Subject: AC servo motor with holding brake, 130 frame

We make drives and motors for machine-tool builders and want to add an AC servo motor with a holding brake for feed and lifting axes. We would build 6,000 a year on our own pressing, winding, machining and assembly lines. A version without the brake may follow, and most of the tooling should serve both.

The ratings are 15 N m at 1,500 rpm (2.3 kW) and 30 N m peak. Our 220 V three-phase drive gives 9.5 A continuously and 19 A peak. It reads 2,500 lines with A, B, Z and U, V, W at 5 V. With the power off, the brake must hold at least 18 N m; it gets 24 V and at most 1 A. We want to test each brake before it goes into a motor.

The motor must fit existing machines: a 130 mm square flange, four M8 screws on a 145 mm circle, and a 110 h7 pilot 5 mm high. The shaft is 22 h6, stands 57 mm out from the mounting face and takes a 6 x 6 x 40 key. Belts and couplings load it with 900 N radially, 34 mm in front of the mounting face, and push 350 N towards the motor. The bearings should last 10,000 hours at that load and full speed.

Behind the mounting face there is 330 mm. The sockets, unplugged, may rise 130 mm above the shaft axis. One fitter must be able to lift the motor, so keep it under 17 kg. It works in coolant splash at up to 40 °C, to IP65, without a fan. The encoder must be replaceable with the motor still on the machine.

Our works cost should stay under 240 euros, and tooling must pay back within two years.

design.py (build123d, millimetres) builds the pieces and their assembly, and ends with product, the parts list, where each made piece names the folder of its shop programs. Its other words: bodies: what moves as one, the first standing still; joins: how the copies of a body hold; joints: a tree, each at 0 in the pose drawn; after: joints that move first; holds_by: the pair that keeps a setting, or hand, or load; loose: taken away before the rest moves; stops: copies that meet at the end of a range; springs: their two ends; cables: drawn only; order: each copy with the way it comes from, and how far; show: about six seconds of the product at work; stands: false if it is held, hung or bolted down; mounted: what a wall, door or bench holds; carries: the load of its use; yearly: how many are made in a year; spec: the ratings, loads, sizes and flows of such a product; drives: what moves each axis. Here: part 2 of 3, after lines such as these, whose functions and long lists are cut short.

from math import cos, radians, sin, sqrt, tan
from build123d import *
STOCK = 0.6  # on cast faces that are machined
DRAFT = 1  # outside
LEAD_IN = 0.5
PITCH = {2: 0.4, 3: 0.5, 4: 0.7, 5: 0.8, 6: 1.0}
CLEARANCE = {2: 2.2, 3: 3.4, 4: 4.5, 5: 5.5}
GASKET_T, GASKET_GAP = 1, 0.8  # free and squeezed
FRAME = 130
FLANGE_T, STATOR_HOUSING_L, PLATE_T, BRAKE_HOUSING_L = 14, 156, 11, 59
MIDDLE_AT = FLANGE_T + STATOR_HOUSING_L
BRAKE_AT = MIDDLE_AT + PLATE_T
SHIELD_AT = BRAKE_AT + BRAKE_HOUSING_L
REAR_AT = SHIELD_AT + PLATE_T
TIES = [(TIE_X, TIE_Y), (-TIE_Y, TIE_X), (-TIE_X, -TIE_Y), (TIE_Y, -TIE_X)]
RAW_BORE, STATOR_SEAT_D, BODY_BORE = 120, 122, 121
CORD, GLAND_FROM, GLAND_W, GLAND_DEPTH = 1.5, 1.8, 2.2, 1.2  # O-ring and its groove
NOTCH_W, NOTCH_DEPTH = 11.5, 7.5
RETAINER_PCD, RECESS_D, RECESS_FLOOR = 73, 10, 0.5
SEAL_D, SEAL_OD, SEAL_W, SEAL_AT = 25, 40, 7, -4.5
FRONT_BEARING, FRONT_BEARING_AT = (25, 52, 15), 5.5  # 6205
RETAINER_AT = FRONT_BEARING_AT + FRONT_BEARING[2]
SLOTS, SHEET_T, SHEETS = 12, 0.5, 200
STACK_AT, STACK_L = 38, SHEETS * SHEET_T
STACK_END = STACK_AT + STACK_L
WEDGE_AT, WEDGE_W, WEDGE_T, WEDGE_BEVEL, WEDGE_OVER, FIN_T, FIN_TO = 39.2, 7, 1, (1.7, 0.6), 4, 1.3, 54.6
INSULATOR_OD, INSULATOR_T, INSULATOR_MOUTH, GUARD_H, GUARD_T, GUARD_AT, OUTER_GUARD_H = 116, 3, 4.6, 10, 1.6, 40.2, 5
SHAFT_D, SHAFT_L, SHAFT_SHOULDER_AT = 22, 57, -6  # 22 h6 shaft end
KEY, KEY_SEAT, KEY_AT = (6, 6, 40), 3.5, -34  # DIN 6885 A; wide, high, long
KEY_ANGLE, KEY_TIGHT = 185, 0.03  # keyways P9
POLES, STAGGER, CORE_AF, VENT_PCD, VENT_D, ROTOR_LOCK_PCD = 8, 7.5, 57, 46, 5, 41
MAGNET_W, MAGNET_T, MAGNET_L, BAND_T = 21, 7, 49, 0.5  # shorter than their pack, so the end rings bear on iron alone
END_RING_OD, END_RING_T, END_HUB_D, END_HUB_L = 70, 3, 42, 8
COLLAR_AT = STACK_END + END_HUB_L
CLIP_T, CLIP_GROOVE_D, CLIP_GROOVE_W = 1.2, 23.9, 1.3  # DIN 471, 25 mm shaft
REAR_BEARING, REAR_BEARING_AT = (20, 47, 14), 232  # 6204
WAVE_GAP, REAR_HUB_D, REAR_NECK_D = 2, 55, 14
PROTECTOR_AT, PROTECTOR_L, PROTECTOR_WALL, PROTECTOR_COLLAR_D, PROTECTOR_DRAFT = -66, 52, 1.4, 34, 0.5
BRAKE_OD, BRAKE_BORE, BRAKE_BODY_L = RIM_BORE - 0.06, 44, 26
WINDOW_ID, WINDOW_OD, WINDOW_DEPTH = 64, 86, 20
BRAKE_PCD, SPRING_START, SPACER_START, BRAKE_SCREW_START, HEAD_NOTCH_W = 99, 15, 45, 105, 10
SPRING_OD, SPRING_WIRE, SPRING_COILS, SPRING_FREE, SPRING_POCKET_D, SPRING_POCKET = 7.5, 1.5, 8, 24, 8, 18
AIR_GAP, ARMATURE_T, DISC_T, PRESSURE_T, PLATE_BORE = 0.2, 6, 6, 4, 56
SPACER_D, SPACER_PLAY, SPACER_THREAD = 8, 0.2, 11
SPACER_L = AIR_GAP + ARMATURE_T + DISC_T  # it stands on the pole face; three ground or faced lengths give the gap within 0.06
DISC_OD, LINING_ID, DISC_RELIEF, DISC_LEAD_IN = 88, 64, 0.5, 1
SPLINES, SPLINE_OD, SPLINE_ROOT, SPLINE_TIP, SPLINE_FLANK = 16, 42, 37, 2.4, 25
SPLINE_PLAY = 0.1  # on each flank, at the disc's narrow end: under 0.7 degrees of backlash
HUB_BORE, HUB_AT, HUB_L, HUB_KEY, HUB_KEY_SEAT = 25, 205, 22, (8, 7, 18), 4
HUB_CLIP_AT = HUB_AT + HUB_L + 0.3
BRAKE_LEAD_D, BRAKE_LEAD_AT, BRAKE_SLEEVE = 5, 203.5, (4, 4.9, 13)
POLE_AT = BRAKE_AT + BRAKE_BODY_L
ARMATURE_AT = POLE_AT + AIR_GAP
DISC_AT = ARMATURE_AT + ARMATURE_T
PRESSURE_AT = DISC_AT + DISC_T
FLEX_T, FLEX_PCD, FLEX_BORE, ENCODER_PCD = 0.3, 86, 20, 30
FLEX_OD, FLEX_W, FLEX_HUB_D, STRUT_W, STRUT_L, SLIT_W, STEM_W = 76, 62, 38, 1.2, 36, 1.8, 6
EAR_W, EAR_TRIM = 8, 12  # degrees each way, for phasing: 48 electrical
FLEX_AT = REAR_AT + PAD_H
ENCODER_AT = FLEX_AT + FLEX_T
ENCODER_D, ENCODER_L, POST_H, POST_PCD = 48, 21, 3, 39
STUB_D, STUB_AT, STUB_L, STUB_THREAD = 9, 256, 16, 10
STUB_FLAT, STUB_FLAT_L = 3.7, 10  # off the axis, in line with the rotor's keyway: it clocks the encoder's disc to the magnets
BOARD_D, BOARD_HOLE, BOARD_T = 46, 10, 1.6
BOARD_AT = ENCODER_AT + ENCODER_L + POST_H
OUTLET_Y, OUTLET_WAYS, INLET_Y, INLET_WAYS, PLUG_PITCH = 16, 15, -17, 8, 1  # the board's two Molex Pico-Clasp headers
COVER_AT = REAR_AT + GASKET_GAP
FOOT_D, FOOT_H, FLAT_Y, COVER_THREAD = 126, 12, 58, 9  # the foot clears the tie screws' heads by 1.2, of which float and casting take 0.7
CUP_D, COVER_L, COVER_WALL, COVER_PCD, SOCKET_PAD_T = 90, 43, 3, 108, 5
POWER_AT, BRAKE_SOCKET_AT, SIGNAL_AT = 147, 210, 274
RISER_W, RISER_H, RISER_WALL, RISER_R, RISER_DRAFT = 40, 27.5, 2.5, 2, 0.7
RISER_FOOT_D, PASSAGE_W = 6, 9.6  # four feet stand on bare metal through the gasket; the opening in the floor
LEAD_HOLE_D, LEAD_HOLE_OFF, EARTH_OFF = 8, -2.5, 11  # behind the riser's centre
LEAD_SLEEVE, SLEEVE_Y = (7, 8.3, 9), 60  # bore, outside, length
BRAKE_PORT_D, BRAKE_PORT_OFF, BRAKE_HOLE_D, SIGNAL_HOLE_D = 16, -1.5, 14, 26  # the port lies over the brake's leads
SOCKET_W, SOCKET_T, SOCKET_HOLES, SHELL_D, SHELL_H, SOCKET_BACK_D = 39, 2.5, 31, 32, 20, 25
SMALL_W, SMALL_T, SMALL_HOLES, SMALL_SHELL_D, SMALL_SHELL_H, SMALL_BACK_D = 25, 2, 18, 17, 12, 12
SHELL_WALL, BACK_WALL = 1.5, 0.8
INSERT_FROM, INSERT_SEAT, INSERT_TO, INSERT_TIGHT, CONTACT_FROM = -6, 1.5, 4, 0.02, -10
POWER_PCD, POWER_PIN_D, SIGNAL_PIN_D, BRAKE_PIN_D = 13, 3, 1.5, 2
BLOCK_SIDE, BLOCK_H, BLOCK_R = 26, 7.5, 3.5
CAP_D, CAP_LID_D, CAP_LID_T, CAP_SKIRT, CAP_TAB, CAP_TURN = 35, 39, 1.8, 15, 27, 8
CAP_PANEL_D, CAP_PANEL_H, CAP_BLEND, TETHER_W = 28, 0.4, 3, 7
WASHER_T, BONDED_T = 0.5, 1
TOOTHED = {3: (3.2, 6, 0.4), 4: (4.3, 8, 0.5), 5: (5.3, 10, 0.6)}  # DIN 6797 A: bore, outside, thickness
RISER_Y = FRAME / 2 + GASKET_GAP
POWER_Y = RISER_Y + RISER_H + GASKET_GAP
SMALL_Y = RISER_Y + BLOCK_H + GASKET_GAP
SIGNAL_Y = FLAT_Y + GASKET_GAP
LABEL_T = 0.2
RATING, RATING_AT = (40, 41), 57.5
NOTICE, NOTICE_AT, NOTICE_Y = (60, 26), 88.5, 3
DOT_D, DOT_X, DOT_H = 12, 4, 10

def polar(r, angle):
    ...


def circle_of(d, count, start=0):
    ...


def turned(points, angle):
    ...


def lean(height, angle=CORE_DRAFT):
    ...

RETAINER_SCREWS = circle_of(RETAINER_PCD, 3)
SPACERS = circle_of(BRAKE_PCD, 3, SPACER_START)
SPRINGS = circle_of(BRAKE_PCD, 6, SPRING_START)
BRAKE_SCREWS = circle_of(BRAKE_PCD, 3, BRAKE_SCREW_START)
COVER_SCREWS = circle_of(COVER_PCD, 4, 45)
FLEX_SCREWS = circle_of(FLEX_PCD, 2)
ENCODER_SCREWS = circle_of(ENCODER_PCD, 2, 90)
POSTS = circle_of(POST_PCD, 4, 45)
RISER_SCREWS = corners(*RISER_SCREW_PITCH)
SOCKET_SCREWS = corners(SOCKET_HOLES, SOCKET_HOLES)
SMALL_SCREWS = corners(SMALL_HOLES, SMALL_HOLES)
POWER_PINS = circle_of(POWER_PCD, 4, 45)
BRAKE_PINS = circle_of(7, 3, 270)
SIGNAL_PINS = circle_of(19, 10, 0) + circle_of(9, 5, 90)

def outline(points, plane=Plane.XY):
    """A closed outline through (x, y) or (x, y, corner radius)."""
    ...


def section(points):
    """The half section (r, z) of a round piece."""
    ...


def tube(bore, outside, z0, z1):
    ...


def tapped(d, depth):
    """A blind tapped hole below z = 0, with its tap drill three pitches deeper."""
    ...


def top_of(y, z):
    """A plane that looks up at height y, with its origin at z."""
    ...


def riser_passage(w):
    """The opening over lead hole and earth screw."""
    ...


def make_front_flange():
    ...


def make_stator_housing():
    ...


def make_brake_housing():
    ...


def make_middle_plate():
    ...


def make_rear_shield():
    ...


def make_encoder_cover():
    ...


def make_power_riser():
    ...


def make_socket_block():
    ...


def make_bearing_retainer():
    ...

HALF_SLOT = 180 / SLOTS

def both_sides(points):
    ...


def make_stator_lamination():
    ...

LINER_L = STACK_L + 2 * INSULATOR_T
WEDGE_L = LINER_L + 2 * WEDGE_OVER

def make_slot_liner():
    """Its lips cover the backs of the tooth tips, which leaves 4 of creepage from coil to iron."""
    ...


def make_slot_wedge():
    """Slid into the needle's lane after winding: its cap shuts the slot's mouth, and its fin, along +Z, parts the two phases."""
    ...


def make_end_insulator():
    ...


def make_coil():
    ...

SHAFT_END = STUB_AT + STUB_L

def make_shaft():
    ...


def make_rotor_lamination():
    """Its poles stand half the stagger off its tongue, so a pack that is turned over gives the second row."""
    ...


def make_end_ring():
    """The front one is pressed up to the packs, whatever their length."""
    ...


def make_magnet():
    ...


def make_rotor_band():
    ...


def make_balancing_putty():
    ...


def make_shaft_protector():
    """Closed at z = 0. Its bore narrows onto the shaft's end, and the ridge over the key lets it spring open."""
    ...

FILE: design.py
# ================================================================ brake
def make_brake_body():
    with BuildPart() as part:
        revolve(tube(BRAKE_BORE, BRAKE_OD, 0, BRAKE_BODY_L), Axis.Z)
        chamfer(part.edges().filter_by(GeomType.CIRCLE), LEAD_IN)
        revolve(tube(WINDOW_ID, WINDOW_OD, BRAKE_BODY_L - WINDOW_DEPTH, BRAKE_BODY_L), Axis.Z, mode=Mode.SUBTRACT)
        with Locations((0, 0, BRAKE_BODY_L)):
            with Locations(*SPRINGS):
                Hole(SPRING_POCKET_D / 2, SPRING_POCKET)
            with Locations(*SPACERS):
                add(tapped(5, SPACER_THREAD), mode=Mode.SUBTRACT)
        with Locations(*BRAKE_SCREWS):
            Hole(CLEARANCE[5] / 2)
        # open to the pole face, so that the coil drops in with its leads
        with BuildSketch(top_of(BRAKE_OD / 2, BRAKE_BODY_L)):
            SlotCenterToCenter(2 * (POLE_AT - BRAKE_LEAD_AT), BRAKE_LEAD_D, rotation=90)
        extrude(amount=(WINDOW_OD - BRAKE_OD) / 2 - 1, mode=Mode.SUBTRACT)
    return part.part


def make_brake_coil():
    with BuildPart() as part:
        revolve(tube(WINDOW_ID + 0.2, WINDOW_OD - 0.2, 0, WINDOW_DEPTH - 1), Axis.Z)
    return part.part


def brake_plate(bore, *notches):
    """Each set of notches is its width and the angle of the first."""
    with BuildSketch() as plate:
        Circle(BRAKE_OD / 2)
        for w, start in notches:
            with PolarLocations(BRAKE_PCD / 2 + w, 3, start):
                SlotCenterToCenter(2 * w, w, mode=Mode.SUBTRACT)
        Circle(bore / 2, mode=Mode.SUBTRACT)
    return plate.sketch


HEAD_NOTCHES = (HEAD_NOTCH_W, BRAKE_SCREW_START)  # the screws that mount the finished brake pass through


def make_armature():
    with BuildPart() as part:
        extrude(brake_plate(BRAKE_BORE + 2, (SPACER_D + SPACER_PLAY, SPACER_START), HEAD_NOTCHES), ARMATURE_T)
    return part.part


def make_pressure_plate():
    with BuildPart() as part:
        extrude(brake_plate(PLATE_BORE, HEAD_NOTCHES), PRESSURE_T)
        with Locations(*SPACERS):
            Hole(CLEARANCE[5] / 2)
    return part.part


def spline(play=0):
    """play is square to tips and flanks."""
    root, tip = SPLINE_ROOT / 2 - 0.2, SPLINE_OD / 2
    half_tip = SPLINE_TIP / 2 + lean(play, 45 - SPLINE_FLANK / 2)
    tooth = [(root + play, -half_tip - lean(tip - root, SPLINE_FLANK)), (tip + play, -half_tip)]
    return [p for k in range(SPLINES) for p in turned(both_sides(tooth), 360 * k / SPLINES)]


def make_brake_hub():
    with BuildPart() as part:
        with BuildSketch() as hub:
            add(outline(spline()))
            fillet(hub.vertices(), 0.4)
            Circle(HUB_BORE / 2, mode=Mode.SUBTRACT)
            Rectangle(HUB_BORE / 2 + HUB_KEY[1] - HUB_KEY_SEAT + 0.3, HUB_KEY[0] + 0.02, align=(Align.MIN, Align.CENTER), mode=Mode.SUBTRACT)
        extrude(amount=HUB_L)
    return part.part


def make_friction_disc(stock=0):
    """Its two rubbing faces are machined, since its thickness sets the air gap."""
    r0, r1, r2 = SPLINE_ROOT / 2 - 1, LINING_ID / 2, DISC_OD / 2
    with BuildPart() as part:
        revolve(section([(r0, DISC_RELIEF), (r1 - 1, DISC_RELIEF), (r1 + 2 * stock, -stock), (r2, -stock), (r2 - lean(DISC_T, DRAFT), DISC_T + stock), (r1 + 2 * stock, DISC_T + stock),
                         (r1 - 1, DISC_T - DISC_RELIEF), (r0, DISC_T - DISC_RELIEF)]), Axis.Z)
        extrude(outline(spline(SPLINE_PLAY + lean(DISC_T - DISC_RELIEF, DRAFT))), DISC_T, taper=DRAFT, mode=Mode.SUBTRACT)
        revolve(section([(0, DISC_RELIEF), (SPLINE_OD / 2 + 0.5, DISC_RELIEF), (r0, DISC_RELIEF + DISC_LEAD_IN), (0, DISC_RELIEF + DISC_LEAD_IN)]), Axis.Z, mode=Mode.SUBTRACT)
    return part.part


SPACER_OD, SPACER_BORE, SPACER_BREAK = SPACER_D - 0.04, 5.2, 0.3


def make_brake_spacer():
    with BuildPart() as part:
        revolve(tube(SPACER_BORE, SPACER_OD, 0, SPACER_L), Axis.Z)
        chamfer(part.edges().filter_by(GeomType.CIRCLE).group_by(SortBy.RADIUS)[-1], SPACER_BREAK)
    return part.part


def make_brake_spring():
    with BuildPart() as part:
        revolve(tube(SPRING_OD - 2 * SPRING_WIRE, SPRING_OD, 0, SPRING_POCKET + AIR_GAP), Axis.Z)
    return part.part


# ================================================================ encoder
def ear_arc(w):
    with BuildSketch() as slot:
        with BuildLine(mode=Mode.PRIVATE) as arc:
            CenterArc((0, 0), FLEX_PCD / 2, -EAR_TRIM, 2 * EAR_TRIM)
        SlotArc(arc.edge(), w)
    return slot.sketch


def make_spring_plate():
    """The hub hangs in a frame by two struts, and the frame on the ears by two more, square to these: 100 N/mm against run-out, 900 N m/rad in torsion."""
    side, strut = FLEX_W / 2, FLEX_HUB_D / 2 + SLIT_W
    with BuildPart() as part:
        with BuildSketch() as plate:
            Circle(FLEX_OD / 2)
            Rectangle(FLEX_W, FLEX_OD, mode=Mode.INTERSECT)
            with PolarLocations(0, 2):
                add(outline(both_sides([(side - STRUT_W, -STEM_W / 2), (side + SLIT_W, -STEM_W / 2), polar(FLEX_PCD / 2, -EAR_TRIM)])))
                add(ear_arc(EAR_W))
            with BuildSketch(mode=Mode.SUBTRACT):
                Circle(strut)
                with PolarLocations(strut - SLIT_W / 2, 2, 90):
                    SlotOverall(STRUT_L, SLIT_W, rotation=90)
                Circle(FLEX_HUB_D / 2, mode=Mode.SUBTRACT)
                Rectangle(STEM_W, FLEX_OD, mode=Mode.SUBTRACT)
            with PolarLocations(strut + STRUT_W + SLIT_W / 2, 2, 90):
                SlotOverall(STRUT_L, SLIT_W, rotation=90, mode=Mode.SUBTRACT)
            with PolarLocations(side - STRUT_W - SLIT_W / 2, 2):
                SlotOverall(STRUT_L, SLIT_W, rotation=90, mode=Mode.SUBTRACT)
            fillet(plate.vertices().filter_by(lambda v: min(abs(abs(v.X) - STEM_W / 2), abs(abs(v.Y) - STEM_W / 2)) < 0.01), 0.5)
            with PolarLocations(0, 2):
                add(ear_arc(CLEARANCE[3]), mode=Mode.SUBTRACT)
            Circle(FLEX_BORE / 2, mode=Mode.SUBTRACT)
            with Locations(*ENCODER_SCREWS):
                Circle(CLEARANCE[3] / 2, mode=Mode.SUBTRACT)
        extrude(amount=FLEX_T)
    return part.part


def make_encoder_body():
    with BuildPart() as part:
        revolve(section([(8.03, 0), (19, 0), (19, 1), (ENCODER_D / 2, 1), (ENCODER_D / 2, ENCODER_L), (8.03, ENCODER_L), (8.03, ENCODER_L - 2),
                         (17.5, ENCODER_L - 2), (17.5, ENCODER_L - 6), (8.03, ENCODER_L - 6)]), Axis.Z)
        with Locations(*[(x, y, ENCODER_L) for x, y in POSTS]):
            Cylinder(2.5, POST_H, align=(Align.CENTER, Align.CENTER, Align.MIN))
        with Locations(*[(x, y, ENCODER_L + POST_H) for x, y in POSTS]):
            Hole(2 / 2, 6)
        with Locations(*ENCODER_SCREWS):
            Hole(3 / 2, 7)
    return part.part


ENCODER_HUB_L = 20


def make_encoder_hub():
    """The hollow shaft with its glass disc, which its maker sets to the flat in its bore."""
    disc = ENCODER_AT + ENCODER_L - 4.5 - STUB_AT
    with BuildPart() as part:
        revolve(section([(STUB_D / 2, 0), (8, 0), (8, disc), (16.5, disc), (16.5, disc + 1), (8, disc + 1), (8, ENCODER_HUB_L), (CLEARANCE[4] / 2, ENCODER_HUB_L),
                         (CLEARANCE[4] / 2, STUB_L + 0.2), (STUB_D / 2, STUB_L + 0.2)]), Axis.Z)
        with Locations((STUB_FLAT + 0.02, 0, STUB_L - STUB_FLAT_L + 1)):
            Box(2, STUB_D - 2, STUB_FLAT_L, align=(Align.MIN, Align.CENTER, Align.MIN))
    return part.part


def make_encoder_board():
    with BuildPart() as part:
        revolve(tube(BOARD_HOLE, BOARD_D, 0, BOARD_T), Axis.Z)
        with Locations(*POSTS):
            Hole(CLEARANCE[2] / 2)
    return part.part


# ================================================================ gaskets and labels
def make_cover_gasket():
    with BuildPart() as part:
        with BuildSketch():
            Circle(FOOT_D / 2)
            with Locations((0, FLAT_Y + 10)):
                Rectangle(FRAME, 20, mode=Mode.SUBTRACT)
            with BuildSketch(mode=Mode.SUBTRACT) as window:
                Circle(FOOT_D / 2 - 4)
                with Locations((0, FLAT_Y - 4 + 10)):
                    Rectangle(FRAME, 20, mode=Mode.SUBTRACT)
                with Locations(*circle_of(COVER_PCD + 1, 4, 45)):
                    Circle(6.5, mode=Mode.SUBTRACT)
                fillet(window.vertices(), 2)
            with Locations(*COVER_SCREWS):
                Circle(CLEARANCE[4] / 2, mode=Mode.SUBTRACT)
        extrude(amount=GASKET_T)
    return part.part


def square_gasket(w, r, bore, screws):
    with BuildPart() as part:
        with BuildSketch():
            RectangleRounded(w, w, r)
            Circle(bore / 2, mode=Mode.SUBTRACT)
            with Locations(*screws):
                Circle(CLEARANCE[3] / 2, mode=Mode.SUBTRACT)
        extrude(amount=GASKET_T)
    return part.part


def make_riser_gasket():
    with BuildPart() as part:
        with BuildSketch():
            RectangleRounded(RISER_W - 1, RISER_W - 1, RISER_R)
            add(riser_passage(PASSAGE_W + 0.4), mode=Mode.SUBTRACT)
            with Locations(*RISER_SCREWS):
                Circle(RISER_FOOT_D / 2 + 0.3, mode=Mode.SUBTRACT)
        extrude(amount=GASKET_T)
    return part.part


def make_socket_gasket():
    return square_gasket(SOCKET_W, 3, SIGNAL_HOLE_D, SOCKET_SCREWS)


def make_small_gasket():
    return square_gasket(SMALL_W, BLOCK_R, BRAKE_HOLE_D, SMALL_SCREWS)


def label(w, h):
    with BuildPart() as part:
        with BuildSketch():
            RectangleRounded(w, h, 2.5)
        extrude(amount=LABEL_T)
    return part.part


def make_rating_label():
    return label(*RATING)


def make_notice_label():
    return label(*NOTICE)


def make_inspection_label():
    with BuildPart() as part:
        with BuildSketch():
            Circle(DOT_D / 2)
        extrude(amount=LABEL_T)
    return part.part


# ================================================================ bought parts
def flange_socket(w, t, screws, shell_d, shell_h, back_d):
    # the plug's coupling thread is left plain
    with BuildPart() as part:
        with BuildSketch():
            RectangleRounded(w, w, 3.5)
            with Locations(*screws):
                Circle(CLEARANCE[3] / 2, mode=Mode.SUBTRACT)
        extrude(amount=t)
        fillet(part.faces().sort_by(Axis.Z)[-1].outer_wire().edges(), 0.5)
        revolve(section([(0, INSERT_FROM), (back_d / 2, INSERT_FROM), (back_d / 2, 0), (shell_d / 2, 0), (shell_d / 2, shell_h - LEAD_IN), (shell_d / 2 - LEAD_IN, shell_h),
                         (0, shell_h)]), Axis.Z)
        extrude(socket_mouth(shell_d), shell_h, mode=Mode.SUBTRACT)
        Hole(back_d / 2 - BACK_WALL)
    return part.part


def socket_mouth(shell_d, play=0):
    with BuildSketch(Plane.XY.offset(INSERT_SEAT)) as mouth:
        Circle(shell_d / 2 - SHELL_WALL - play)
        with Locations((0, shell_d / 2 - SHELL_WALL)):
            Rectangle(2 + 2 * play, 2 + 2 * play, mode=Mode.SUBTRACT)  # the key that clocks insert and plug
    return mouth.sketch


def socket_insert(shell_d, back_d, pins, pin_d):
    """The insulator that holds the contacts."""
    with BuildPart() as part:
        extrude(socket_mouth(shell_d, 0.05), INSERT_TO - INSERT_SEAT)
        revolve(tube(0, back_d - 2 * BACK_WALL + INSERT_TIGHT, INSERT_FROM, INSERT_SEAT), Axis.Z)
        with Locations(*pins):
            Hole((pin_d - INSERT_TIGHT) / 2)
    return part.part


def make_large_socket():
    return flange_socket(SOCKET_W, SOCKET_T, SOCKET_SCREWS, SHELL_D, SHELL_H, SOCKET_BACK_D)


def make_brake_socket():
    r, z = SMALL_SHELL_D / 2, SMALL_SHELL_H - 2
    with BuildPart() as part:
        add(flange_socket(SMALL_W, SMALL_T, SMALL_SCREWS, SMALL_SHELL_D, SMALL_SHELL_H, SMALL_BACK_D))
        revolve(section([(r, z - 0.4), (r, z + 0.4), (r - 0.4, z)]), Axis.Z, mode=Mode.SUBTRACT)  # under the rim of its mouth
    return part.part


def make_power_insert():
    return socket_insert(SHELL_D, SOCKET_BACK_D, POWER_PINS, POWER_PIN_D)


def make_signal_insert():
    return socket_insert(SHELL_D, SOCKET_BACK_D, SIGNAL_PINS, SIGNAL_PIN_D)


def make_brake_insert():
    return socket_insert(SMALL_SHELL_D, SMALL_BACK_D, BRAKE_PINS, BRAKE_PIN_D)


def contact(d, top):
    with BuildPart() as part:
        revolve(section([(0, CONTACT_FROM), (d / 2 + 0.4, CONTACT_FROM), (d / 2 + 0.4, INSERT_FROM), (d / 2, INSERT_FROM), (d / 2, top - 0.5), (d / 2 - 0.4, top), (0, top)]), Axis.Z)
    return part.part


def make_power_contact():
    return contact(POWER_PIN_D, SHELL_H - 4)


def make_signal_contact():
    return contact(SIGNAL_PIN_D, SHELL_H - 4)


def make_brake_contact():
    return contact(BRAKE_PIN_D, SMALL_SHELL_H - 1)


def make_earth_clip():
    """Grips the earth contact's barrel and hooks over the bare back of the shell, drawn 0.1 into it."""
    strip, w, hook = 0.3, 3.5, SOCKET_BACK_D / 2 - 0.1
    with BuildPart() as part:
        with BuildSketch(Plane.XY.offset(INSERT_FROM - strip)):
            with Locations((POWER_PCD / 2, 0)):
                Circle(POWER_PIN_D / 2 + 1.5)
                Rectangle(hook - POWER_PCD / 2, w, align=(Align.MIN, Align.CENTER))
                Circle(POWER_PIN_D / 2 + 0.4 - INSERT_TIGHT / 2, mode=Mode.SUBTRACT)
        extrude(amount=strip)
        with Locations((hook, 0, INSERT_FROM - strip)):
            Box(strip, w, 4, align=(Align.MIN, Align.CENTER, Align.MIN))
    return part.part


def make_dust_cap():
    """z = 0 is the top of the socket's flange; the tether ends in a ring round the shell."""
    mouth, lid_r = SHELL_H - SOCKET_T, CAP_LID_D / 2
    top, middle, bore, reach = mouth + CAP_LID_T, mouth + CAP_LID_T / 2, SHELL_D - 0.8, lid_r + 4.5
    with BuildPart() as part:
        with BuildSketch(Plane.XY.offset(mouth)) as lid:
            Circle(lid_r)
            with Locations((CAP_TAB - 6, 0)):
                RectangleRounded(12, 9, 3.5)
            add(outline(both_sides([(6 - lid_r, -TETHER_W - 3), (-lid_r - 1, -TETHER_W / 2 - 0.6, 1.5)])))
            fillet(lid.vertices().filter_by(lambda v: abs(v.Y) > 1 and abs(v.center().length - lid_r) < 0.01), CAP_BLEND)
        extrude(amount=CAP_LID_T)
        fillet(part.faces().sort_by(Axis.Z)[-1].edges(), 0.6)
        revolve(section([(0, top), (CAP_PANEL_D / 2 + CAP_PANEL_H, top), (CAP_PANEL_D / 2, top + CAP_PANEL_H), (0, top + CAP_PANEL_H)]), Axis.Z)
        revolve(tube(bore, CAP_D, mouth - CAP_SKIRT, mouth), Axis.Z)
        revolve(tube(bore, CAP_D + 0.5, 0, 1.6), Axis.Z)
        with BuildSketch(Plane.XZ):
            with BuildLine():
                FilletPolyline((1.5 - lid_r, middle), (2 - reach, middle), (-reach, top / 2), (3 - reach, 0.8), (0.9 - CAP_D / 2, 0.8), radius=3)
                offset(amount=0.7)
            make_face()
        extrude(amount=TETHER_W / 2, both=True)
    return part.part


def bearing_ring(size, outer):
    bore, outside, width = size
    parting = bore + 0.32 * (outside - bore)
    with BuildPart() as part:
        revolve(tube(parting + 0.1, outside, 0, width) if outer else tube(bore, parting, 0, width), Axis.Z)
        with Locations((0, 0, width / 2)):  # the row of balls, in its raceway
            Torus((bore + outside) / 4, 0.145 * (outside - bore) + (0 if outer else 0.02), mode=Mode.ADD if outer else Mode.SUBTRACT)
    return part.part


def make_front_inner_ring():
    return bearing_ring(FRONT_BEARING, False)


def make_front_outer_ring():
    return bearing_ring(FRONT_BEARING, True)


def make_rear_inner_ring():
    return bearing_ring(REAR_BEARING, False)


def make_rear_outer_ring():
    return bearing_ring(REAR_BEARING, True)


def make_shaft_seal():
    r, outside = SEAL_D / 2, SEAL_OD / 2
    with BuildPart() as part:
        revolve(section([(r + 0.3, 0), (r + 3.5, 0), (r + 4, 0.4), (r + 4.5, 0), (outside - 0.5, 0), (outside, 0.5), (outside, SEAL_W), (outside - 2.2, SEAL_W),
                         (outside - 2.2, 2), (r + 2.5, 2), (r + 2.5, SEAL_W - 1), (r + 1, SEAL_W - 1), (r - 0.1, SEAL_W - 2.5), (r + 1, 1.5)]), Axis.Z)
    return part.part


def o_ring(bore):
    with BuildPart() as part:
        Torus((bore + CORD) / 2, CORD / 2)
    return part.part


def make_flange_o_ring():
    return o_ring(STATOR_SEAT_D - 2 * CORD)


def make_body_o_ring():
    return o_ring(BODY_BORE - 2 * CORD)


def make_circlip():
    r, back, lug = CLIP_GROOVE_D / 2, 3, 4.4
    with BuildPart() as part:
        with BuildSketch():
            with Locations((-0.7, 0)):
                Circle(r + back - 0.7)
            with Locations((r + lug / 2 - 0.2, 0)):
                RectangleRounded(lug, 11, 1.5)
            Circle(r, mode=Mode.SUBTRACT)
            Rectangle(2 * r, 2, align=(Align.MIN, Align.CENTER), mode=Mode.SUBTRACT)
            with Locations((r + lug / 2 - 0.3, 0)), GridLocations(0, 6.4, 1, 2):
                Circle(1, mode=Mode.SUBTRACT)
        extrude(amount=CLIP_T)
    return part.part


def make_wave_washer():
    """Four waves of 0.5 strip, 125 N as fitted, drawn 0.15 into each face that it presses."""
    strip, into = 0.5, 0.15
    rise = (WAVE_GAP + 2 * into - strip) / 2
    rims = [Edge.make_spline([(*polar(r, a), rise - into + rise * cos(radians(4 * a))) for a in range(0, 360, 15)], periodic=True)
            for r in (REAR_BEARING[1] / 2 - 3.5, REAR_BEARING[1] / 2 - 0.3)]
    with BuildPart() as part:
        add(Solid.extrude(Face.make_surface_from_curves(*rims), (0, 0, strip)))
    return part.part


def parallel_key(w, h, length):
    with BuildPart() as part:
        with BuildSketch(Plane.YZ):
            SlotOverall(length, w, rotation=90)
        extrude(amount=h)
    return part.part


def make_output_key():
    return parallel_key(*KEY)


def make_hub_key():
    return parallel_key(*HUB_KEY)


def shank(d, length):
    tip = 0.12 * d
    return [(0, -length), (d / 2 - tip, -length), (d / 2, tip - length), (d / 2, 0)]


def cap_screw(d, length):
    head, key = {4: (7, 3), 5: (8.5, 4)}[d]
    with BuildPart() as part:
        revolve(section([*shank(d, length), (head / 2, 0), (head / 2, 0.9 * d), (head / 2 - 0.1 * d, d), (0, d)]), Axis.Z)
        with BuildSketch(Plane.XY.offset(d)):
            RegularPolygon(key / 2, 6, major_radius=False)
        extrude(amount=-0.55 * d, mode=Mode.SUBTRACT)
    return part.part


def pan_screw(d, length):
    head, high = {2: (4, 1.6), 3: (5.6, 2.4), 4: (8, 3.1)}[d]
    with BuildPart() as part:
        revolve(section([*shank(d, length), (head / 2, 0), (head / 2, 0.8 * high, 0.4 * high), (head / 4, high), (0, high)]), Axis.Z)
        with BuildSketch(Plane.XY.offset(high)):
            Rectangle(d, 0.22 * d)
            Rectangle(0.22 * d, d)
        extrude(amount=-0.55 * high, mode=Mode.SUBTRACT)
    return part.part


def make_washer():
    with BuildPart() as part:
        revolve(tube(3.2, 7, 0, WASHER_T), Axis.Z)
    return part.part


def toothed_washer(d):
    bore, outside, t = TOOTHED[d]
    with BuildPart() as part:
        with BuildSketch():
            Circle(outside / 2)
            Circle(bore / 2, mode=Mode.SUBTRACT)
            with PolarLocations(outside / 2, 10):
                Rectangle(outside / 4, outside / 10, mode=Mode.SUBTRACT)
        extrude(amount=t)
    return part.part


def bonded_seal(d, outside):
    """A steel washer with a rubber lip in its bore, which closes a screw hole that leads inside."""
    with BuildPart() as part:
        revolve(tube(d + 0.5, outside, 0, BONDED_T), Axis.Z)
    return part.part


def sleeve(bore, outside, length):
    with BuildPart() as part:
        revolve(tube(bore, outside, 0, length), Axis.Z)
    return part.part


HEADER_H, HEADER_FROM, HEADER_TO, PLUG_TO = 4.7, -1.9, 3.5, 5.5


def header(ways):
    """Molex Pico-Clasp side-entry header, its mouth toward +Y."""
    with BuildPart() as part:
        with BuildSketch(Plane.XZ.offset(-HEADER_TO)):
            Rectangle((ways + 2) * PLUG_PITCH, HEADER_H, align=(Align.CENTER, Align.MIN))
        extrude(amount=HEADER_TO - HEADER_FROM)
        extrude(plug_face(ways, 0), HEADER_TO - HEADER_FROM - 1, mode=Mode.SUBTRACT)
    return part.part


def plug_face(ways, tight):
    """A rib at each side lets the plug in one way up only."""
    w = ways * PLUG_PITCH / 2 + tight
    half = [(w, 0.8 - tight), (w, 2.6 - tight), (w + 0.5, 2.6 - tight), (w + 0.5, 3.6 + tight)]
    return outline(half + [(-x, z) for x, z in half[::-1]], Plane.XZ.offset(-HEADER_TO))


def cable_plug(ways):
    with BuildPart() as part:
        extrude(plug_face(ways, 0.02), HEADER_TO - HEADER_FROM - 1)
        with BuildSketch(Plane.XZ.offset(-PLUG_TO)):
            with Locations((0, HEADER_H / 2)):
                Rectangle((ways + 2) * PLUG_PITCH, HEADER_H - 0.6)
        extrude(amount=PLUG_TO - HEADER_TO)
        # the latch, without its barb
        latch = [(PLUG_TO, HEADER_H - 1), (PLUG_TO, HEADER_H + 0.7), (0, HEADER_H + 0.7), (0, HEADER_H + 0.1), (PLUG_TO - 1, HEADER_H + 0.1), (PLUG_TO - 1, HEADER_H - 1)]
        extrude(outline(latch, Plane.YZ), 2, both=True)
    return part.part


def make_outlet_header():
    return header(OUTLET_WAYS)


def make_outlet_plug():
    return cable_plug(OUTLET_WAYS)


def make_inlet_header():
    return header(INLET_WAYS)


def make_inlet_plug():
    return cable_plug(INLET_WAYS)


LUG_T, LUG_W, LUG_BEND, LUG_BARREL, LUG_H = 0.8, 3.4, 4.5, 6.4, 10


def make_earth_lug():
    """Bent upright beside its ring."""
    with BuildPart() as part:
        with BuildSketch():
            Circle(4)
            Rectangle(LUG_BEND, LUG_W, align=(Align.MIN, Align.CENTER))
            Circle(2.15, mode=Mode.SUBTRACT)
        extrude(amount=LUG_T)
        with Locations((LUG_BEND, 0)):
            Box(LUG_T, LUG_W, LUG_H, align=(Align.MIN, Align.CENTER, Align.MIN))
        with BuildSketch(Plane.XY.offset(LUG_H)):
            with Locations((LUG_BARREL, 0)):
                Circle(1.8)
        extrude(amount=-6)
    return part.part


# ================================================================ places
AXIS = Plane(origin=(0, 0, FRAME / 2), x_dir=(-1, 0, 0), z_dir=(0, 1, 0)).location
FORWARD = Rot(180, 0, 0)  # a piece that faces the output end


def station(z, x=0, y=0):
    return AXIS * Pos(x, y, z)


def on_shaft(z, angle=0):
    return AXIS * Pos(0, 0, z) * Rot(0, 0, KEY_ANGLE + angle)


def on_top(z, y, dx=0, dz=0):
    return Pos(dx, z + dz, FRAME / 2 + y)


def under(place):
    """A gasket, centred in the gap under a place."""
    return place * Pos(0, 0, -(GASKET_T + GASKET_GAP) / 2)


SHEET_STATIONS = [STACK_AT + k * SHEET_T for k in range(SHEETS)]
MAGNETS = [(STACK_AT + STACK_L / 2 + side * STACK_L / 4 - MAGNET_L / 2, 360 * k / POLES + side * STAGGER / 2) for side in (1, -1) for k in range(POLES)]
OUTLET, INLET = station(BOARD_AT + BOARD_T, 0, OUTLET_Y), station(BOARD_AT + BOARD_T, 0, INLET_Y) * Rot(0, 0, 180)
GLAND_MID = GLAND_FROM + GLAND_W / 2
# earth goes to a screw of its own in the stator housing, to the riser by its feet and toothed washers, and to the power socket's shell by a clip
EARTH, EARTH_PIN_ANGLE = on_top(POWER_AT, FRAME / 2, 0, EARTH_OFF), 135
POWER_SEATS = [on_top(POWER_AT, POWER_Y + SOCKET_T, *p) for p in SOCKET_SCREWS]
EARTHING_SEATS = [*[on_top(POWER_AT, RISER_Y + RISER_WALL, *p) for p in RISER_SCREWS], POWER_SEATS[1]]
PLAIN_SEATS = [POWER_SEATS[0], *POWER_SEATS[2:]]

if __name__ == "__main__":
    stator_sheet, rotor_sheet, liner, insulator, coil = make_stator_lamination(), make_rotor_lamination(), make_slot_liner(), make_end_insulator(), make_coil()
    wedge, end_ring, magnet, putty, circlip, body_o_ring = make_slot_wedge(), make_end_ring(), make_magnet(), make_balancing_putty(), make_circlip(), make_body_o_ring()
    spacer, spring, washer, dust_cap = make_brake_spacer(), make_brake_spring(), make_washer(), make_dust_cap()
    large_socket, socket_gasket, small_gasket = make_large_socket(), make_socket_gasket(), make_small_gasket()
    power_contact, signal_contact, brake_contact = make_power_contact(), make_signal_contact(), make_brake_contact()
    flange_screw, tie_screw, brake_screw, retainer_screw, cover_screw = cap_screw(5, 16), cap_screw(5, 90), cap_screw(5, 35), cap_screw(4, 25), cap_screw(4, 20)
    spacer_screw, socket_screw, block_screw, plate_screw, board_screw = cap_screw(5, 25), pan_screw(3, 8), pan_screw(3, 16), pan_screw(3, 6), pan_screw(2, 6)
    toothed_m3, toothed_m4, toothed_m5, bonded_m3, bonded_m4 = toothed_washer(3), toothed_washer(4), toothed_washer(5), bonded_seal(3, 7.5), bonded_seal(4, 7)
    large_sockets = [(POWER_AT, POWER_Y), (SIGNAL_AT, SIGNAL_Y)]
    assembly = Compound(children=[
        station(FLANGE_T) * make_stator_housing(),  # Stator housing-1
        station(0) * make_front_flange(),  # Front flange-1
        station(MIDDLE_AT) * make_middle_plate(),  # Middle plate-1
        station(BRAKE_AT) * make_brake_housing(),  # Brake housing-1
        station(SHIELD_AT) * make_rear_shield(),  # Rear shield-1
        station(COVER_AT) * make_encoder_cover(),  # Encoder cover-1
        under(station(COVER_AT)) * make_cover_gasket(),  # Cover gasket-1
        station(FLANGE_T + GLAND_MID) * make_flange_o_ring(),  # Flange O-ring-1
        *[station(z) * body_o_ring for z in (MIDDLE_AT - GLAND_MID, BRAKE_AT + GLAND_MID, SHIELD_AT - GLAND_MID)],  # Body O-ring
        *[station(NOTCH_DEPTH, *p) * FORWARD * flange_screw for p in TIES],  # Flange screw
        *[station(REAR_AT, *p) * tie_screw for p in TIES],  # Tie screw
        *[station(COVER_AT + FOOT_H, *p) * cover_screw for p in COVER_SCREWS],  # Cover screw
        station(SEAL_AT) * make_shaft_seal(),  # Shaft seal-1
        station(FRONT_BEARING_AT) * make_front_outer_ring(),  # Front outer ring-1
        station(FRONT_BEARING_AT) * make_front_inner_ring(),  # Front inner ring-1
        station(RETAINER_AT) * make_bearing_retainer(),  # Bearing retainer-1
        *[station(RECESS_FLOOR, *p) * FORWARD * bonded_m4 for p in RETAINER_SCREWS],  # Bonded seal M4
        *[station(RECESS_FLOOR - BONDED_T, *p) * FORWARD * retainer_screw for p in RETAINER_SCREWS],  # Retainer screw
        station(REAR_BEARING_AT) * make_rear_outer_ring(),  # Rear outer ring-1
        station(REAR_BEARING_AT) * make_rear_inner_ring(),  # Rear inner ring-1

        station(REAR_BEARING_AT + REAR_BEARING[2]) * make_wave_washer(),  # Wave washer-1
        *[station(z) * stator_sheet for z in SHEET_STATIONS],  # Stator lamination
        *[place * insulator for place in (station(STACK_AT) * FORWARD, station(STACK_END))],  # End insulator
        *[station(STACK_AT - INSULATOR_T) * Rot(0, 0, (2 * k + 1) * HALF_SLOT) * liner for k in range(SLOTS)],  # Slot liner
        *[station(STACK_AT + STACK_L / 2) * Rot(0, 0, 2 * k * HALF_SLOT) * coil for k in range(SLOTS)],  # Coil
        *[station(STACK_AT + STACK_L / 2) * Rot(0, 0, (2 * k + 1) * HALF_SLOT) * Plane.YZ.offset(WEDGE_AT).location * wedge for k in range(SLOTS)],  # Slot wedge
        on_shaft(0) * make_shaft(),  # Shaft-1
        *[on_shaft(STACK_END - (k + 1) * SHEET_T) * rotor_sheet for k in range(SHEETS // 2)],  # Rotor lamination
        *[on_shaft(STACK_END - k * SHEET_T) * FORWARD * rotor_sheet for k in range(SHEETS // 2, SHEETS)],  # Rotor lamination
        *[place * end_ring for place in (on_shaft(STACK_END), on_shaft(STACK_AT) * FORWARD)],  # End ring
        *[on_shaft(z, angle) * magnet for z, angle in MAGNETS],  # Magnet
        on_shaft(STACK_AT) * make_rotor_band(),  # Rotor band-1
        *[place * Pos(28, 0, END_RING_T) * putty for place in (on_shaft(STACK_END, 40), on_shaft(STACK_AT, -30) * FORWARD)],  # Balancing putty
        *[on_shaft(z, 90) * circlip for z in (FRONT_BEARING_AT - CLIP_T, HUB_CLIP_AT)],  # Circlip
        on_shaft(KEY_AT) * Pos(SHAFT_D / 2 - KEY_SEAT, 0, 0) * make_output_key(),  # Output key-1
        on_shaft(PROTECTOR_AT) * make_shaft_protector(),  # Shaft protector-1
        station(BRAKE_AT) * make_brake_body(),  # Brake body-1
        station(POLE_AT - WINDOW_DEPTH) * make_brake_coil(),  # Brake coil-1
        on_top(BRAKE_LEAD_AT, WINDOW_OD / 2) * sleeve(*BRAKE_SLEEVE),  # Brake sleeve-1
        *[station(POLE_AT - SPRING_POCKET, *p) * spring for p in SPRINGS],  # Brake spring
        *[station(POLE_AT, *p) * spacer for p in SPACERS],  # Brake spacer
        station(ARMATURE_AT) * make_armature(),  # Armature-1
        on_shaft(HUB_AT + HUB_L / 2) * Pos(HUB_BORE / 2 - HUB_KEY_SEAT, 0, 0) * make_hub_key(),  # Hub key-1
        on_shaft(HUB_AT) * make_brake_hub(),  # Brake hub-1
        on_shaft(DISC_AT) * make_friction_disc(),  # Friction disc-1
        station(PRESSURE_AT) * make_pressure_plate(),  # Pressure plate-1
        *[station(PRESSURE_AT + PRESSURE_T, *p) * toothed_m5 for p in SPACERS],  # Toothed washer M5
        *[station(PRESSURE_AT + PRESSURE_T + TOOTHED[5][2], *p) * spacer_screw for p in SPACERS],  # Spacer screw
        *[station(POLE_AT, *p) * brake_screw for p in BRAKE_SCREWS],  # Brake screw
        station(FLEX_AT) * make_spring_plate(),  # Spring plate-1
        *[station(FLEX_AT, *p) * FORWARD * plate_screw for p in ENCODER_SCREWS],  # Plate screw
        *[station(ENCODER_AT, *p) * washer for p in FLEX_SCREWS],  # Washer
        *[station(ENCODER_AT + WASHER_T, *p) * plate_screw for p in FLEX_SCREWS],  # Plate screw
        station(ENCODER_AT) * make_encoder_body(),  # Encoder body-1
        on_shaft(STUB_AT) * make_encoder_hub(),  # Encoder hub-1
        on_shaft(STUB_AT + ENCODER_HUB_L) * toothed_m4,  # Toothed washer M4-1
        on_shaft(STUB_AT + ENCODER_HUB_L + TOOTHED[4][2]) * cap_screw(4, 12),  # Centre screw-1
        station(BOARD_AT) * make_encoder_board(),  # Encoder board-1
        *[station(BOARD_AT + BOARD_T, *p) * board_screw for p in POSTS],  # Board screw
        OUTLET * make_outlet_header(),  # Outlet header-1
        OUTLET * make_outlet_plug(),  # Outlet plug-1
        INLET * make_inlet_header(),  # Inlet header-1
        INLET * make_inlet_plug(),  # Inlet plug-1
        EARTH * Rot(0, 0, -90) * make_earth_lug(),  # Earth lug-1
        EARTH * Pos(Z=LUG_T) * toothed_m4,  # Toothed washer M4-2
        EARTH * Pos(Z=LUG_T + TOOTHED[4][2]) * pan_screw(4, 6),  # Earth screw-1
        under(on_top(POWER_AT, RISER_Y)) * make_riser_gasket(),  # Riser gasket-1
        on_top(POWER_AT, RISER_Y) * make_power_riser(),  # Power riser-1
        on_top(POWER_AT, SLEEVE_Y, 0, LEAD_HOLE_OFF) * sleeve(*LEAD_SLEEVE),  # Lead sleeve-1
        *[place * toothed_m3 for place in EARTHING_SEATS],  # Toothed washer M3
        *[place * Pos(Z=TOOTHED[3][2]) * socket_screw for place in EARTHING_SEATS],  # Socket screw
        *[under(on_top(z, y)) * socket_gasket for z, y in large_sockets],  # Socket gasket
        *[on_top(z, y) * large_socket for z, y in large_sockets],  # Large socket
        on_top(POWER_AT, POWER_Y) * make_power_insert(),  # Power insert-1
        *[on_top(POWER_AT, POWER_Y, *p) * power_contact for p in POWER_PINS],  # Power contact
        on_top(POWER_AT, POWER_Y) * Rot(0, 0, EARTH_PIN_ANGLE) * make_earth_clip(),  # Earth clip-1
        on_top(SIGNAL_AT, SIGNAL_Y) * make_signal_insert(),  # Signal insert-1
        *[on_top(SIGNAL_AT, SIGNAL_Y, *p) * signal_contact for p in SIGNAL_PINS],  # Signal contact
        *[place * washer for place in PLAIN_SEATS],  # Washer
        *[place * Pos(Z=WASHER_T) * socket_screw for place in PLAIN_SEATS],  # Socket screw
        *[on_top(SIGNAL_AT, SIGNAL_Y + SOCKET_T, *p) * bonded_m3 for p in SOCKET_SCREWS],  # Bonded seal M3
        *[on_top(SIGNAL_AT, SIGNAL_Y + SOCKET_T + BONDED_T, *p) * socket_screw for p in SOCKET_SCREWS],  # Socket screw
        *[on_top(z, y + SOCKET_T) * Rot(0, 0, CAP_TURN) * dust_cap for z, y in large_sockets],  # Dust cap
        *[under(on_top(BRAKE_SOCKET_AT, y)) * small_gasket for y in (RISER_Y, SMALL_Y)],  # Small gasket
        on_top(BRAKE_SOCKET_AT, RISER_Y) * make_socket_block(),  # Socket block-1
        on_top(BRAKE_SOCKET_AT, SMALL_Y) * Rot(0, 0, 180) * make_brake_socket(),  # Brake socket-1
        on_top(BRAKE_SOCKET_AT, SMALL_Y) * Rot(0, 0, 180) * make_brake_insert(),  # Brake insert-1
        *[on_top(BRAKE_SOCKET_AT, SMALL_Y) * Rot(0, 0, 180) * Pos(*p) * brake_contact for p in BRAKE_PINS],  # Brake contact
        *[on_top(BRAKE_SOCKET_AT, SMALL_Y + SMALL_T, *p) * bonded_m3 for p in SMALL_SCREWS],  # Bonded seal M3
        *[on_top(BRAKE_SOCKET_AT, SMALL_Y + SMALL_T + BONDED_T, *p) * block_screw for p in SMALL_SCREWS],  # Block screw
        on_top(RATING_AT, FRAME / 2) * make_rating_label(),  # Rating label-1
        Plane.YZ.location * Pos(NOTICE_AT, FRAME / 2 + NOTICE_Y, FRAME / 2) * make_notice_label(),  # Notice label-1
        on_top(POWER_AT - RISER_W / 2, RISER_Y + RISER_H + STOCK) * Rot(90 + RISER_DRAFT, 0, 0) * Pos(DOT_X, DOT_H - RISER_H - STOCK) * make_inspection_label(),  # Inspection label-1
    ])


# ================================================================ product
def copies(name, first, last=None):
    return [f"{name}-{k}" for k in (range(first, last + 1) if last else range(1, first + 1))]


def made(name, material, finish, **more):
    return {name: {"folder": name.lower().replace(" ", "_"), "material": material, "finish": finish, **more}}


def bought(name, what, **more):
    return {name: {"bought": what, **more}}


def point(z, x=0, y=0):
    return [-x, z, FRAME / 2 + y]


FRONT, REAR, UP, DOWN = [0, -1, 0], [0, 1, 0], [0, 0, 1], [0, 0, -1]
BLACK = "#1d1f22 paint"
ENCODER = "hollow-shaft optical encoder core, 48 mm, D-bore 9, 2500 lines with U V W, 5 V 0.3 W, -20 to 105 C"
ENCODER_THREADS = [{"male": False, "d": 3, "pitch": PITCH[3], "from": [x, y, 0], "to": [x, y, 7]} for x, y in ENCODER_SCREWS] + [
    {"male": False, "d": 2, "pitch": PITCH[2], "from": [x, y, ENCODER_L + POST_H], "to": [x, y, ENCODER_L + POST_H - 6]} for x, y in POSTS]

PIECES = {
    **made("Front flange", "aluminium A380", "aluminium", inside=BLACK),
    **made("Stator housing", "aluminium 6063-T6", BLACK),
    **made("Middle plate", "aluminium A380", BLACK),
    **made("Brake housing", "aluminium 6063-T6", BLACK),
    **made("Rear shield", "aluminium A380", BLACK),
    **made("Encoder cover", "aluminium A380", BLACK),
    **made("Power riser", "aluminium A380", BLACK),
    **made("Socket block", "aluminium A380", BLACK),
    **made("Bearing retainer", "structural steel S355", "zinc steel"),
    **made("Stator lamination", "electrical steel M400-50A", "steel"),
    **made("Slot liner", "PET", "white plastic"),  # a class F laminate of polyester film and fleece
    **made("Slot wedge", "PBT-GF30 V0", "#d8cf9a plastic"),
    **made("End insulator", "PBT-GF30 V0", "#d8cf9a plastic"),
    **made("Shaft", "steel C45", "steel"),
    **made("Rotor lamination", "electrical steel M400-50A", "steel"),
    **made("End ring", "aluminium 6061-T6", "aluminium"),
    **made("Shaft protector", "LDPE", "#d9c62b plastic", flexible=True),
    **made("Brake body", "mild steel S235", "blackened steel"),
    **made("Armature", "mild steel S235", "steel"),
    **made("Pressure plate", "mild steel S235", "steel"),
    **made("Friction disc", "bakelite", "#5a4632 plastic"),  # a fibre-filled phenolic friction compound
    **made("Brake hub", "sintered steel", "steel"),
    **made("Brake spacer", "free-cutting steel 11SMnPb30", "steel"),
    **made("Brake spring", "spring steel", "steel"),
    **made("Spring plate", "stainless spring steel 301", "stainless steel", flexible=True),
    **made("Encoder board", "FR4", "green plastic"),
    **made("Cover gasket", "rubber NBR", "black rubber"),
    **made("Riser gasket", "rubber NBR", "black rubber"),
    **made("Rating label", "PET", "#dfe2ea plastic"),
    **made("Notice label", "PET", "white plastic"),
    **made("Inspection label", "PET", "#c9c9c0 plastic"),
    **bought("Coil", "enamelled copper winding wire 1.25 mm, class F, 32 turns, 220 V 9.5 A", material="copper", finish="copper", grams=88),
    **bought("Magnet", "NdFeB N38SH rotor magnet, loaf 21 x 7 x 49, nickel plated", material="steel", finish="nickel", grams=50),
    **bought("Rotor band", "resin-impregnated glass banding tape, 0.5 mm", material="glass fibre", finish="#c8bd84 plastic", grams=20),
    **bought("Balancing putty", "epoxy balancing putty", material="epoxy", finish="grey plastic", grams=0.4),
    **bought("Brake coil", "potted brake coil 24 V 19.5 W", material="copper", finish="copper", grams=270),
    **bought("Encoder body", ENCODER, material="aluminium", finish="aluminium", grams=70, threads=ENCODER_THREADS),
    **bought("Encoder hub", ENCODER, material="brass", finish="brass", grams=25),
    **bought("Front outer ring", "BEARING 6205"),
    **bought("Front inner ring", "BEARING 6205"),
    **bought("Rear outer ring", "BEARING 6204"),
    **bought("Rear inner ring", "BEARING 6204"),
    **bought("Shaft seal", "radial shaft seal DIN 3760 25 x 40 x 7, NBR", material="rubber NBR", finish="black rubber", grams=8),
    **bought("Flange O-ring", "ORING 119x1.5"),
    **bought("Body O-ring", "ORING 118x1.5"),
    **bought("Circlip", "circlip DIN 471 25 x 1.2", material="spring steel", finish="blackened steel", grams=1.9, flexible=True),
    **bought("Wave washer", "bearing preload wave washer 40 x 46.4 x 0.5, four waves, free height 3", material="spring steel", finish="blackened steel", grams=1.7, flexible=True),
    **bought("Output key", "parallel key DIN 6885 A 6 x 6 x 40", material="steel C45", finish="steel", grams=11),
    **bought("Hub key", "parallel key DIN 6885 A 8 x 7 x 18", material="steel C45", finish="steel", grams=7),
    **bought("Large socket", "circular flange socket shell, size 28", material="aluminium", finish=BLACK, grams=18),
    **bought("Brake socket", "circular flange socket shell, size 16", material="aluminium", finish=BLACK, grams=5),
    **bought("Power insert", "connector insert for a size 28 shell, 4 poles, 500 V 25 A", material="PA6", finish="black plastic", grams=6),
    **bought("Signal insert", "connector insert for a size 28 shell, 15 poles, 5 A", material="PA6", finish="black plastic", grams=6),
    **bought("Brake insert", "connector insert for a size 16 shell, 3 poles, 10 A", material="PA6", finish="black plastic", grams=1),
    **bought("Power contact", "crimp pin contact 3 mm, 25 A", material="brass", finish="silver", grams=1.5),
    **bought("Signal contact", "crimp pin contact 1.5 mm, 5 A", material="brass", finish="silver", grams=0.4),
    **bought("Brake contact", "crimp pin contact 2 mm, 10 A", material="brass", finish="silver", grams=0.5),
    **bought("Socket gasket", "flange gasket for a size 28 socket, 1 mm", material="rubber NBR", finish="black rubber", grams=1.2),
    **bought("Small gasket", "flange gasket for a size 16 socket, 1 mm", material="rubber NBR", finish="black rubber", grams=0.5),
    **bought("Dust cap", "tethered dust cap for a size 28 socket", material="TPE", finish="#26282b plastic", grams=6),
    **bought("Earth lug", "ring terminal M4, bent 90 degrees, 1.5 mm2", material="copper", finish="tin", grams=0.9),
    **bought("Earth clip", "earthing clip, contact to shell, for a size 28 socket, 25 A", material="phosphor bronze", finish="tin", grams=0.1, flexible=True),
    **bought("Toothed washer M3", "toothed lock washer DIN 6797 A 3.2", material="spring steel", finish="zinc steel", grams=0.05),
    **bought("Toothed washer M4", "toothed lock washer DIN 6797 A 4.3", material="spring steel", finish="zinc steel", grams=0.1),
    **bought("Toothed washer M5", "toothed lock washer DIN 6797 A 5.3", material="spring steel", finish="zinc steel", grams=0.2),
    **bought("Bonded seal M3", "bonded seal for M3, 7.5 x 1, NBR lip", material="steel", finish="zinc steel", grams=0.2),
    **bought("Bonded seal M4", "bonded seal for M4, 7 x 1, NBR lip", material="steel", finish="zinc steel", grams=0.2),
    **bought("Lead sleeve", "silicone-coated glass sleeving 7 mm, 2.5 kV", material="silicone", finish="white rubber", grams=0.2),
    **bought("Brake sleeve", "silicone-coated glass sleeving 4 mm", material="silicone", finish="white rubber", grams=0.1),
    **bought("Outlet header", "connector Molex Pico-Clasp 202396-1507, 15 ways, 1 A, 105 C", material="PA6", finish="#e8e0c8 plastic", grams=0.5),
    **bought("Outlet plug", "latching connector plug Molex Pico-Clasp, 15 ways, with crimp contacts, 105 C", material="PA6", finish="white plastic", grams=0.4),
    **bought("Inlet header", "connector Molex Pico-Clasp 202396-0807, 8 ways, 1 A, 105 C", material="PA6", finish="#e8e0c8 plastic", grams=0.3),
    **bought("Inlet plug", "latching connector plug Molex Pico-Clasp, 8 ways, with crimp contacts, 105 C", material="PA6", finish="white plastic", grams=0.2),
    # screws without a toothed washer go in with medium thread lock
    **bought("Flange screw", "ISO4762 M5x16", finish="nickel"),
    **bought("Tie screw", "ISO4762 M5x90", finish="nickel"),
    **bought("Brake screw", "ISO4762 M5x35"),
    **bought("Spacer screw", "ISO4762 M5x25"),
    **bought("Retainer screw", "ISO4762 M4x25", finish="nickel"),
    **bought("Cover screw", "ISO4762 M4x20", finish="nickel"),
    **bought("Centre screw", "ISO4762 M4x12"),
    **bought("Earth screw", "ISO7045 M4x6"),
    **bought("Socket screw", "ISO7045 M3x8", finish="nickel"),
    **bought("Block screw", "ISO7045 M3x16", finish="nickel"),
    **bought("Plate screw", "ISO7045 M3x6"),
    **bought("Board screw", "ISO7045 M2x6"),
    **bought("Washer", "ISO7089 M3", finish="nickel"),
}

STATOR_SHEETS, ROTOR_SHEETS = copies("Stator lamination", SHEETS), copies("Rotor lamination", SHEETS)
REAR_PACK, FRONT_PACK = ROTOR_SHEETS[:SHEETS // 2], ROTOR_SHEETS[SHEETS // 2:]
ROTOR = ["Shaft-1", *ROTOR_SHEETS, *copies("End ring", 2), *copies("Magnet", 2 * POLES), "Rotor band-1", *copies("Balancing putty", 2), "Front inner ring-1", "Rear inner ring-1",
         *copies("Circlip", 2), "Output key-1", "Hub key-1", "Brake hub-1", "Encoder hub-1", "Centre screw-1", "Toothed washer M4-1",
         "Friction disc-1"]  # the disc also floats 0.1 along its spline when the brake is released
SOCKETS = [("Power", "Large socket-1", POWER_PINS), ("Brake", "Brake socket-1", BRAKE_PINS), ("Signal", "Large socket-2", SIGNAL_PINS)]

JOINS = [
    *[[sheet, "Stator housing-1", "press"] for sheet in STATOR_SHEETS],  # shrunk in
    *[[a, b, "press"] for sheets in (STATOR_SHEETS, REAR_PACK, FRONT_PACK) for a, b in zip(sheets, sheets[1:])],  # interlocked
    *[[sheet, "Shaft-1", "press"] for sheet in ROTOR_SHEETS],
    *[[f"Slot liner-{k}", f"{piece}-{k}", "glue"] for piece in ("Coil", "Slot wedge") for k in range(1, SLOTS + 1)],  # impregnating varnish
    *[[f"Coil-{k}", "End insulator-2", "glue"] for k in range(1, SLOTS + 1)],
    *[[ring, "Shaft-1", "press"] for ring in (*copies("End ring", 2), "Front inner ring-1", "Rear inner ring-1", "Output key-1", "Hub key-1")],
    *[[f"Magnet-{k + 1}", ROTOR_SHEETS[k // POLES * SHEETS // 2 + SHEETS // 4], "glue"] for k in range(2 * POLES)],
    *[["Rotor band-1", magnet, "glue"] for magnet in copies("Magnet", 2 * POLES)],
    *[[f"Balancing putty-{k}", f"End ring-{k}", "glue"] for k in (1, 2)],
    *[[clip, "Shaft-1", "snap"] for clip in copies("Circlip", 2)],
    ["Shaft seal-1", "Front flange-1", "press"],
    *[[potted, "Brake body-1", "glue"] for potted in ("Brake coil-1", "Brake sleeve-1")],
    ["Lead sleeve-1", "Stator housing-1", "press"],
    ["Earth clip-1", "Power contact-2", "press"],
    *[[f"{use} insert-1", shell, "press"] for use, shell, _ in SOCKETS],
    *[[pin, f"{use} insert-1", "press"] for use, _, pins in SOCKETS for pin in copies(f"{use} contact", len(pins))],
    *[join for end in ("Outlet", "Inlet") for join in ([f"{end} header-1", "Encoder board-1", "solder"], [f"{end} plug-1", f"{end} header-1", "press"])],  # the plugs pull out
    *[[f"Dust cap-{k}", f"Large socket-{k}", "press"] for k in (1, 2)],  # pulled off by hand to plug in
    ["Rating label-1", "Stator housing-1", "glue"],
    ["Notice label-1", "Stator housing-1", "glue"],
    ["Inspection label-1", "Power riser-1", "glue"],
]


def put(names, way, travel):
    return {"put": [names] if isinstance(names, str) else names, "from": way, "travel": travel}


def outward(angle):
    x, y = polar(1, angle)
    return [-x, 0, y]


def pack(sheets):
    """The die presses each sheet into the one before as it blanks it."""
    return [{"put": sheets[:1]}, *[put(sheet, FRONT, 5) for sheet in sheets[1:]]]


KEY_SIDE = outward(KEY_ANGLE)
ORDER = [
    {"put": ["Shaft-1"]},  # the work's base: the press's nest backs the shaft itself for every ring, pack and bearing, so no force passes through balls
    {"group": "rear pack", "steps": pack(REAR_PACK)},
    {"group": "front pack", "steps": pack(FRONT_PACK)},
    *[put(name, FRONT, COLLAR_AT + SHAFT_L + 5) for name in ("End ring-1", "@rear pack", "@front pack")],
    *[put(f"Magnet-{k + 1}", outward(KEY_ANGLE + angle), 10) for k, (_, angle) in enumerate(MAGNETS)],
    put("End ring-2", FRONT, 100),
    {"put": ["Rotor band-1"], "in_place": "wound"},
    put("Balancing putty-1", REAR, 10),
    put("Balancing putty-2", FRONT, 10),
    put("Bearing retainer-1", FRONT, 90),
    put(["Front inner ring-1", "Front outer ring-1"], FRONT, 85),
    put("Circlip-1", FRONT, 70),
    {"group": "flange", "steps": [{"put": ["Front flange-1"]}, put("Flange O-ring-1", REAR, 10)]},
    put("@flange", FRONT, 85),
    put(copies("Bonded seal M4", 3), FRONT, 10),
    put(copies("Retainer screw", 3), FRONT, 35),
    put("Shaft seal-1", FRONT, 65),
    {"group": "housing", "steps": [
        {"put": ["Stator housing-1"]},
        {"group": "stator", "steps": [
            *pack(STATOR_SHEETS[::-1]),
            put("End insulator-1", FRONT, 20),
            put("End insulator-2", REAR, 20),
            put(copies("Slot liner", SLOTS), FRONT, LINER_L + 15),
            {"put": copies("Coil", SLOTS), "in_place": "wound"},
            put(copies("Slot wedge", SLOTS), FRONT, WEDGE_L + 10)]},
        put("@stator", FRONT, STATOR_HOUSING_L),
        put("Lead sleeve-1", UP, 15),  # the phase leads are drawn up through it while the rear end is open
        {"group": "middle", "steps": [{"put": ["Middle plate-1"]}, put("Body O-ring-1", FRONT, 10), put("Body O-ring-2", REAR, 10)]},
        put("@middle", REAR, 20)]},
    put("@housing", REAR, SHAFT_END),  # lowered on guides against the magnets' pull; the shaft stands on its output end until the rear bearing is on
    put(copies("Flange screw", 4), FRONT, 25),
    {"put": ["Hub key-1"], "path": [[5 * v for v in KEY_SIDE], [0, 70, 0]]},
    put("Brake hub-1", REAR, 70),
    put("Circlip-2", REAR, 50),
    {"group": "brake", "steps": [  # closed on a mandrel that centres the disc, then tested for gap and torque
        {"put": ["Brake body-1"]},
        put("Brake coil-1", REAR, 25),
        put("Brake sleeve-1", REAR, 10),
        put([*copies("Brake spring", 6), *copies("Brake spacer", 3)], REAR, 25),
        put("Armature-1", REAR, 20),
        put("Friction disc-1", REAR, 15),
        put("Pressure plate-1", REAR, 10),
        put(copies("Toothed washer M5", 3), REAR, 10),
        put(copies("Spacer screw", 3), REAR, 30)]},
    put("@brake", REAR, 95),
    put(copies("Brake screw", 3), REAR, 55),
    put("Brake housing-1", REAR, 95),
    put(["Rear inner ring-1", "Rear outer ring-1"], REAR, 45),
    {"group": "shield", "steps": [{"put": ["Rear shield-1"]}, put("Body O-ring-3", FRONT, 10), put("Wave washer-1", FRONT, 25)]},
    put("@shield", REAR, 45),
    put(copies("Tie screw", 4), REAR, 95),
    {"group": "encoder", "steps": [
        {"put": ["Encoder body-1", "Encoder hub-1"]}, put("Spring plate-1", FRONT, 10), put(copies("Plate screw", 2), FRONT, 10),
        {"group": "board", "steps": [{"put": ["Encoder board-1"]}, put(["Outlet header-1", "Inlet header-1"], REAR, 5)]},
        put("@board", REAR, 10), put(copies("Board screw", 4), REAR, 10), put("Inlet plug-1", DOWN, 8)]},
    put("@encoder", REAR, 25),
    put(["Toothed washer M4-1", *copies("Washer", 2)], REAR, 15),
    put("Centre screw-1", REAR, 30),
    put("Outlet plug-1", UP, 8),
    # phasing: with the brake released and direct current from U to V, the body is turned in its slots to the edge of track U, and these screws lock it
    put(copies("Plate screw", 3, 4), REAR, 30),
    put("Cover gasket-1", REAR, 40),
    put("Encoder cover-1", REAR, 40),
    put(copies("Cover screw", 4), REAR, 35),
    put(["Riser gasket-1", "Small gasket-1", "Socket gasket-2"], UP, 10),
    put(["Power riser-1", "Socket block-1"], UP, 10),
    put("Earth lug-1", UP, 35),
    put(["Toothed washer M4-2", *copies("Toothed washer M3", 4)], UP, 35),
    put(["Earth screw-1", *copies("Socket screw", 4)], UP, 40),
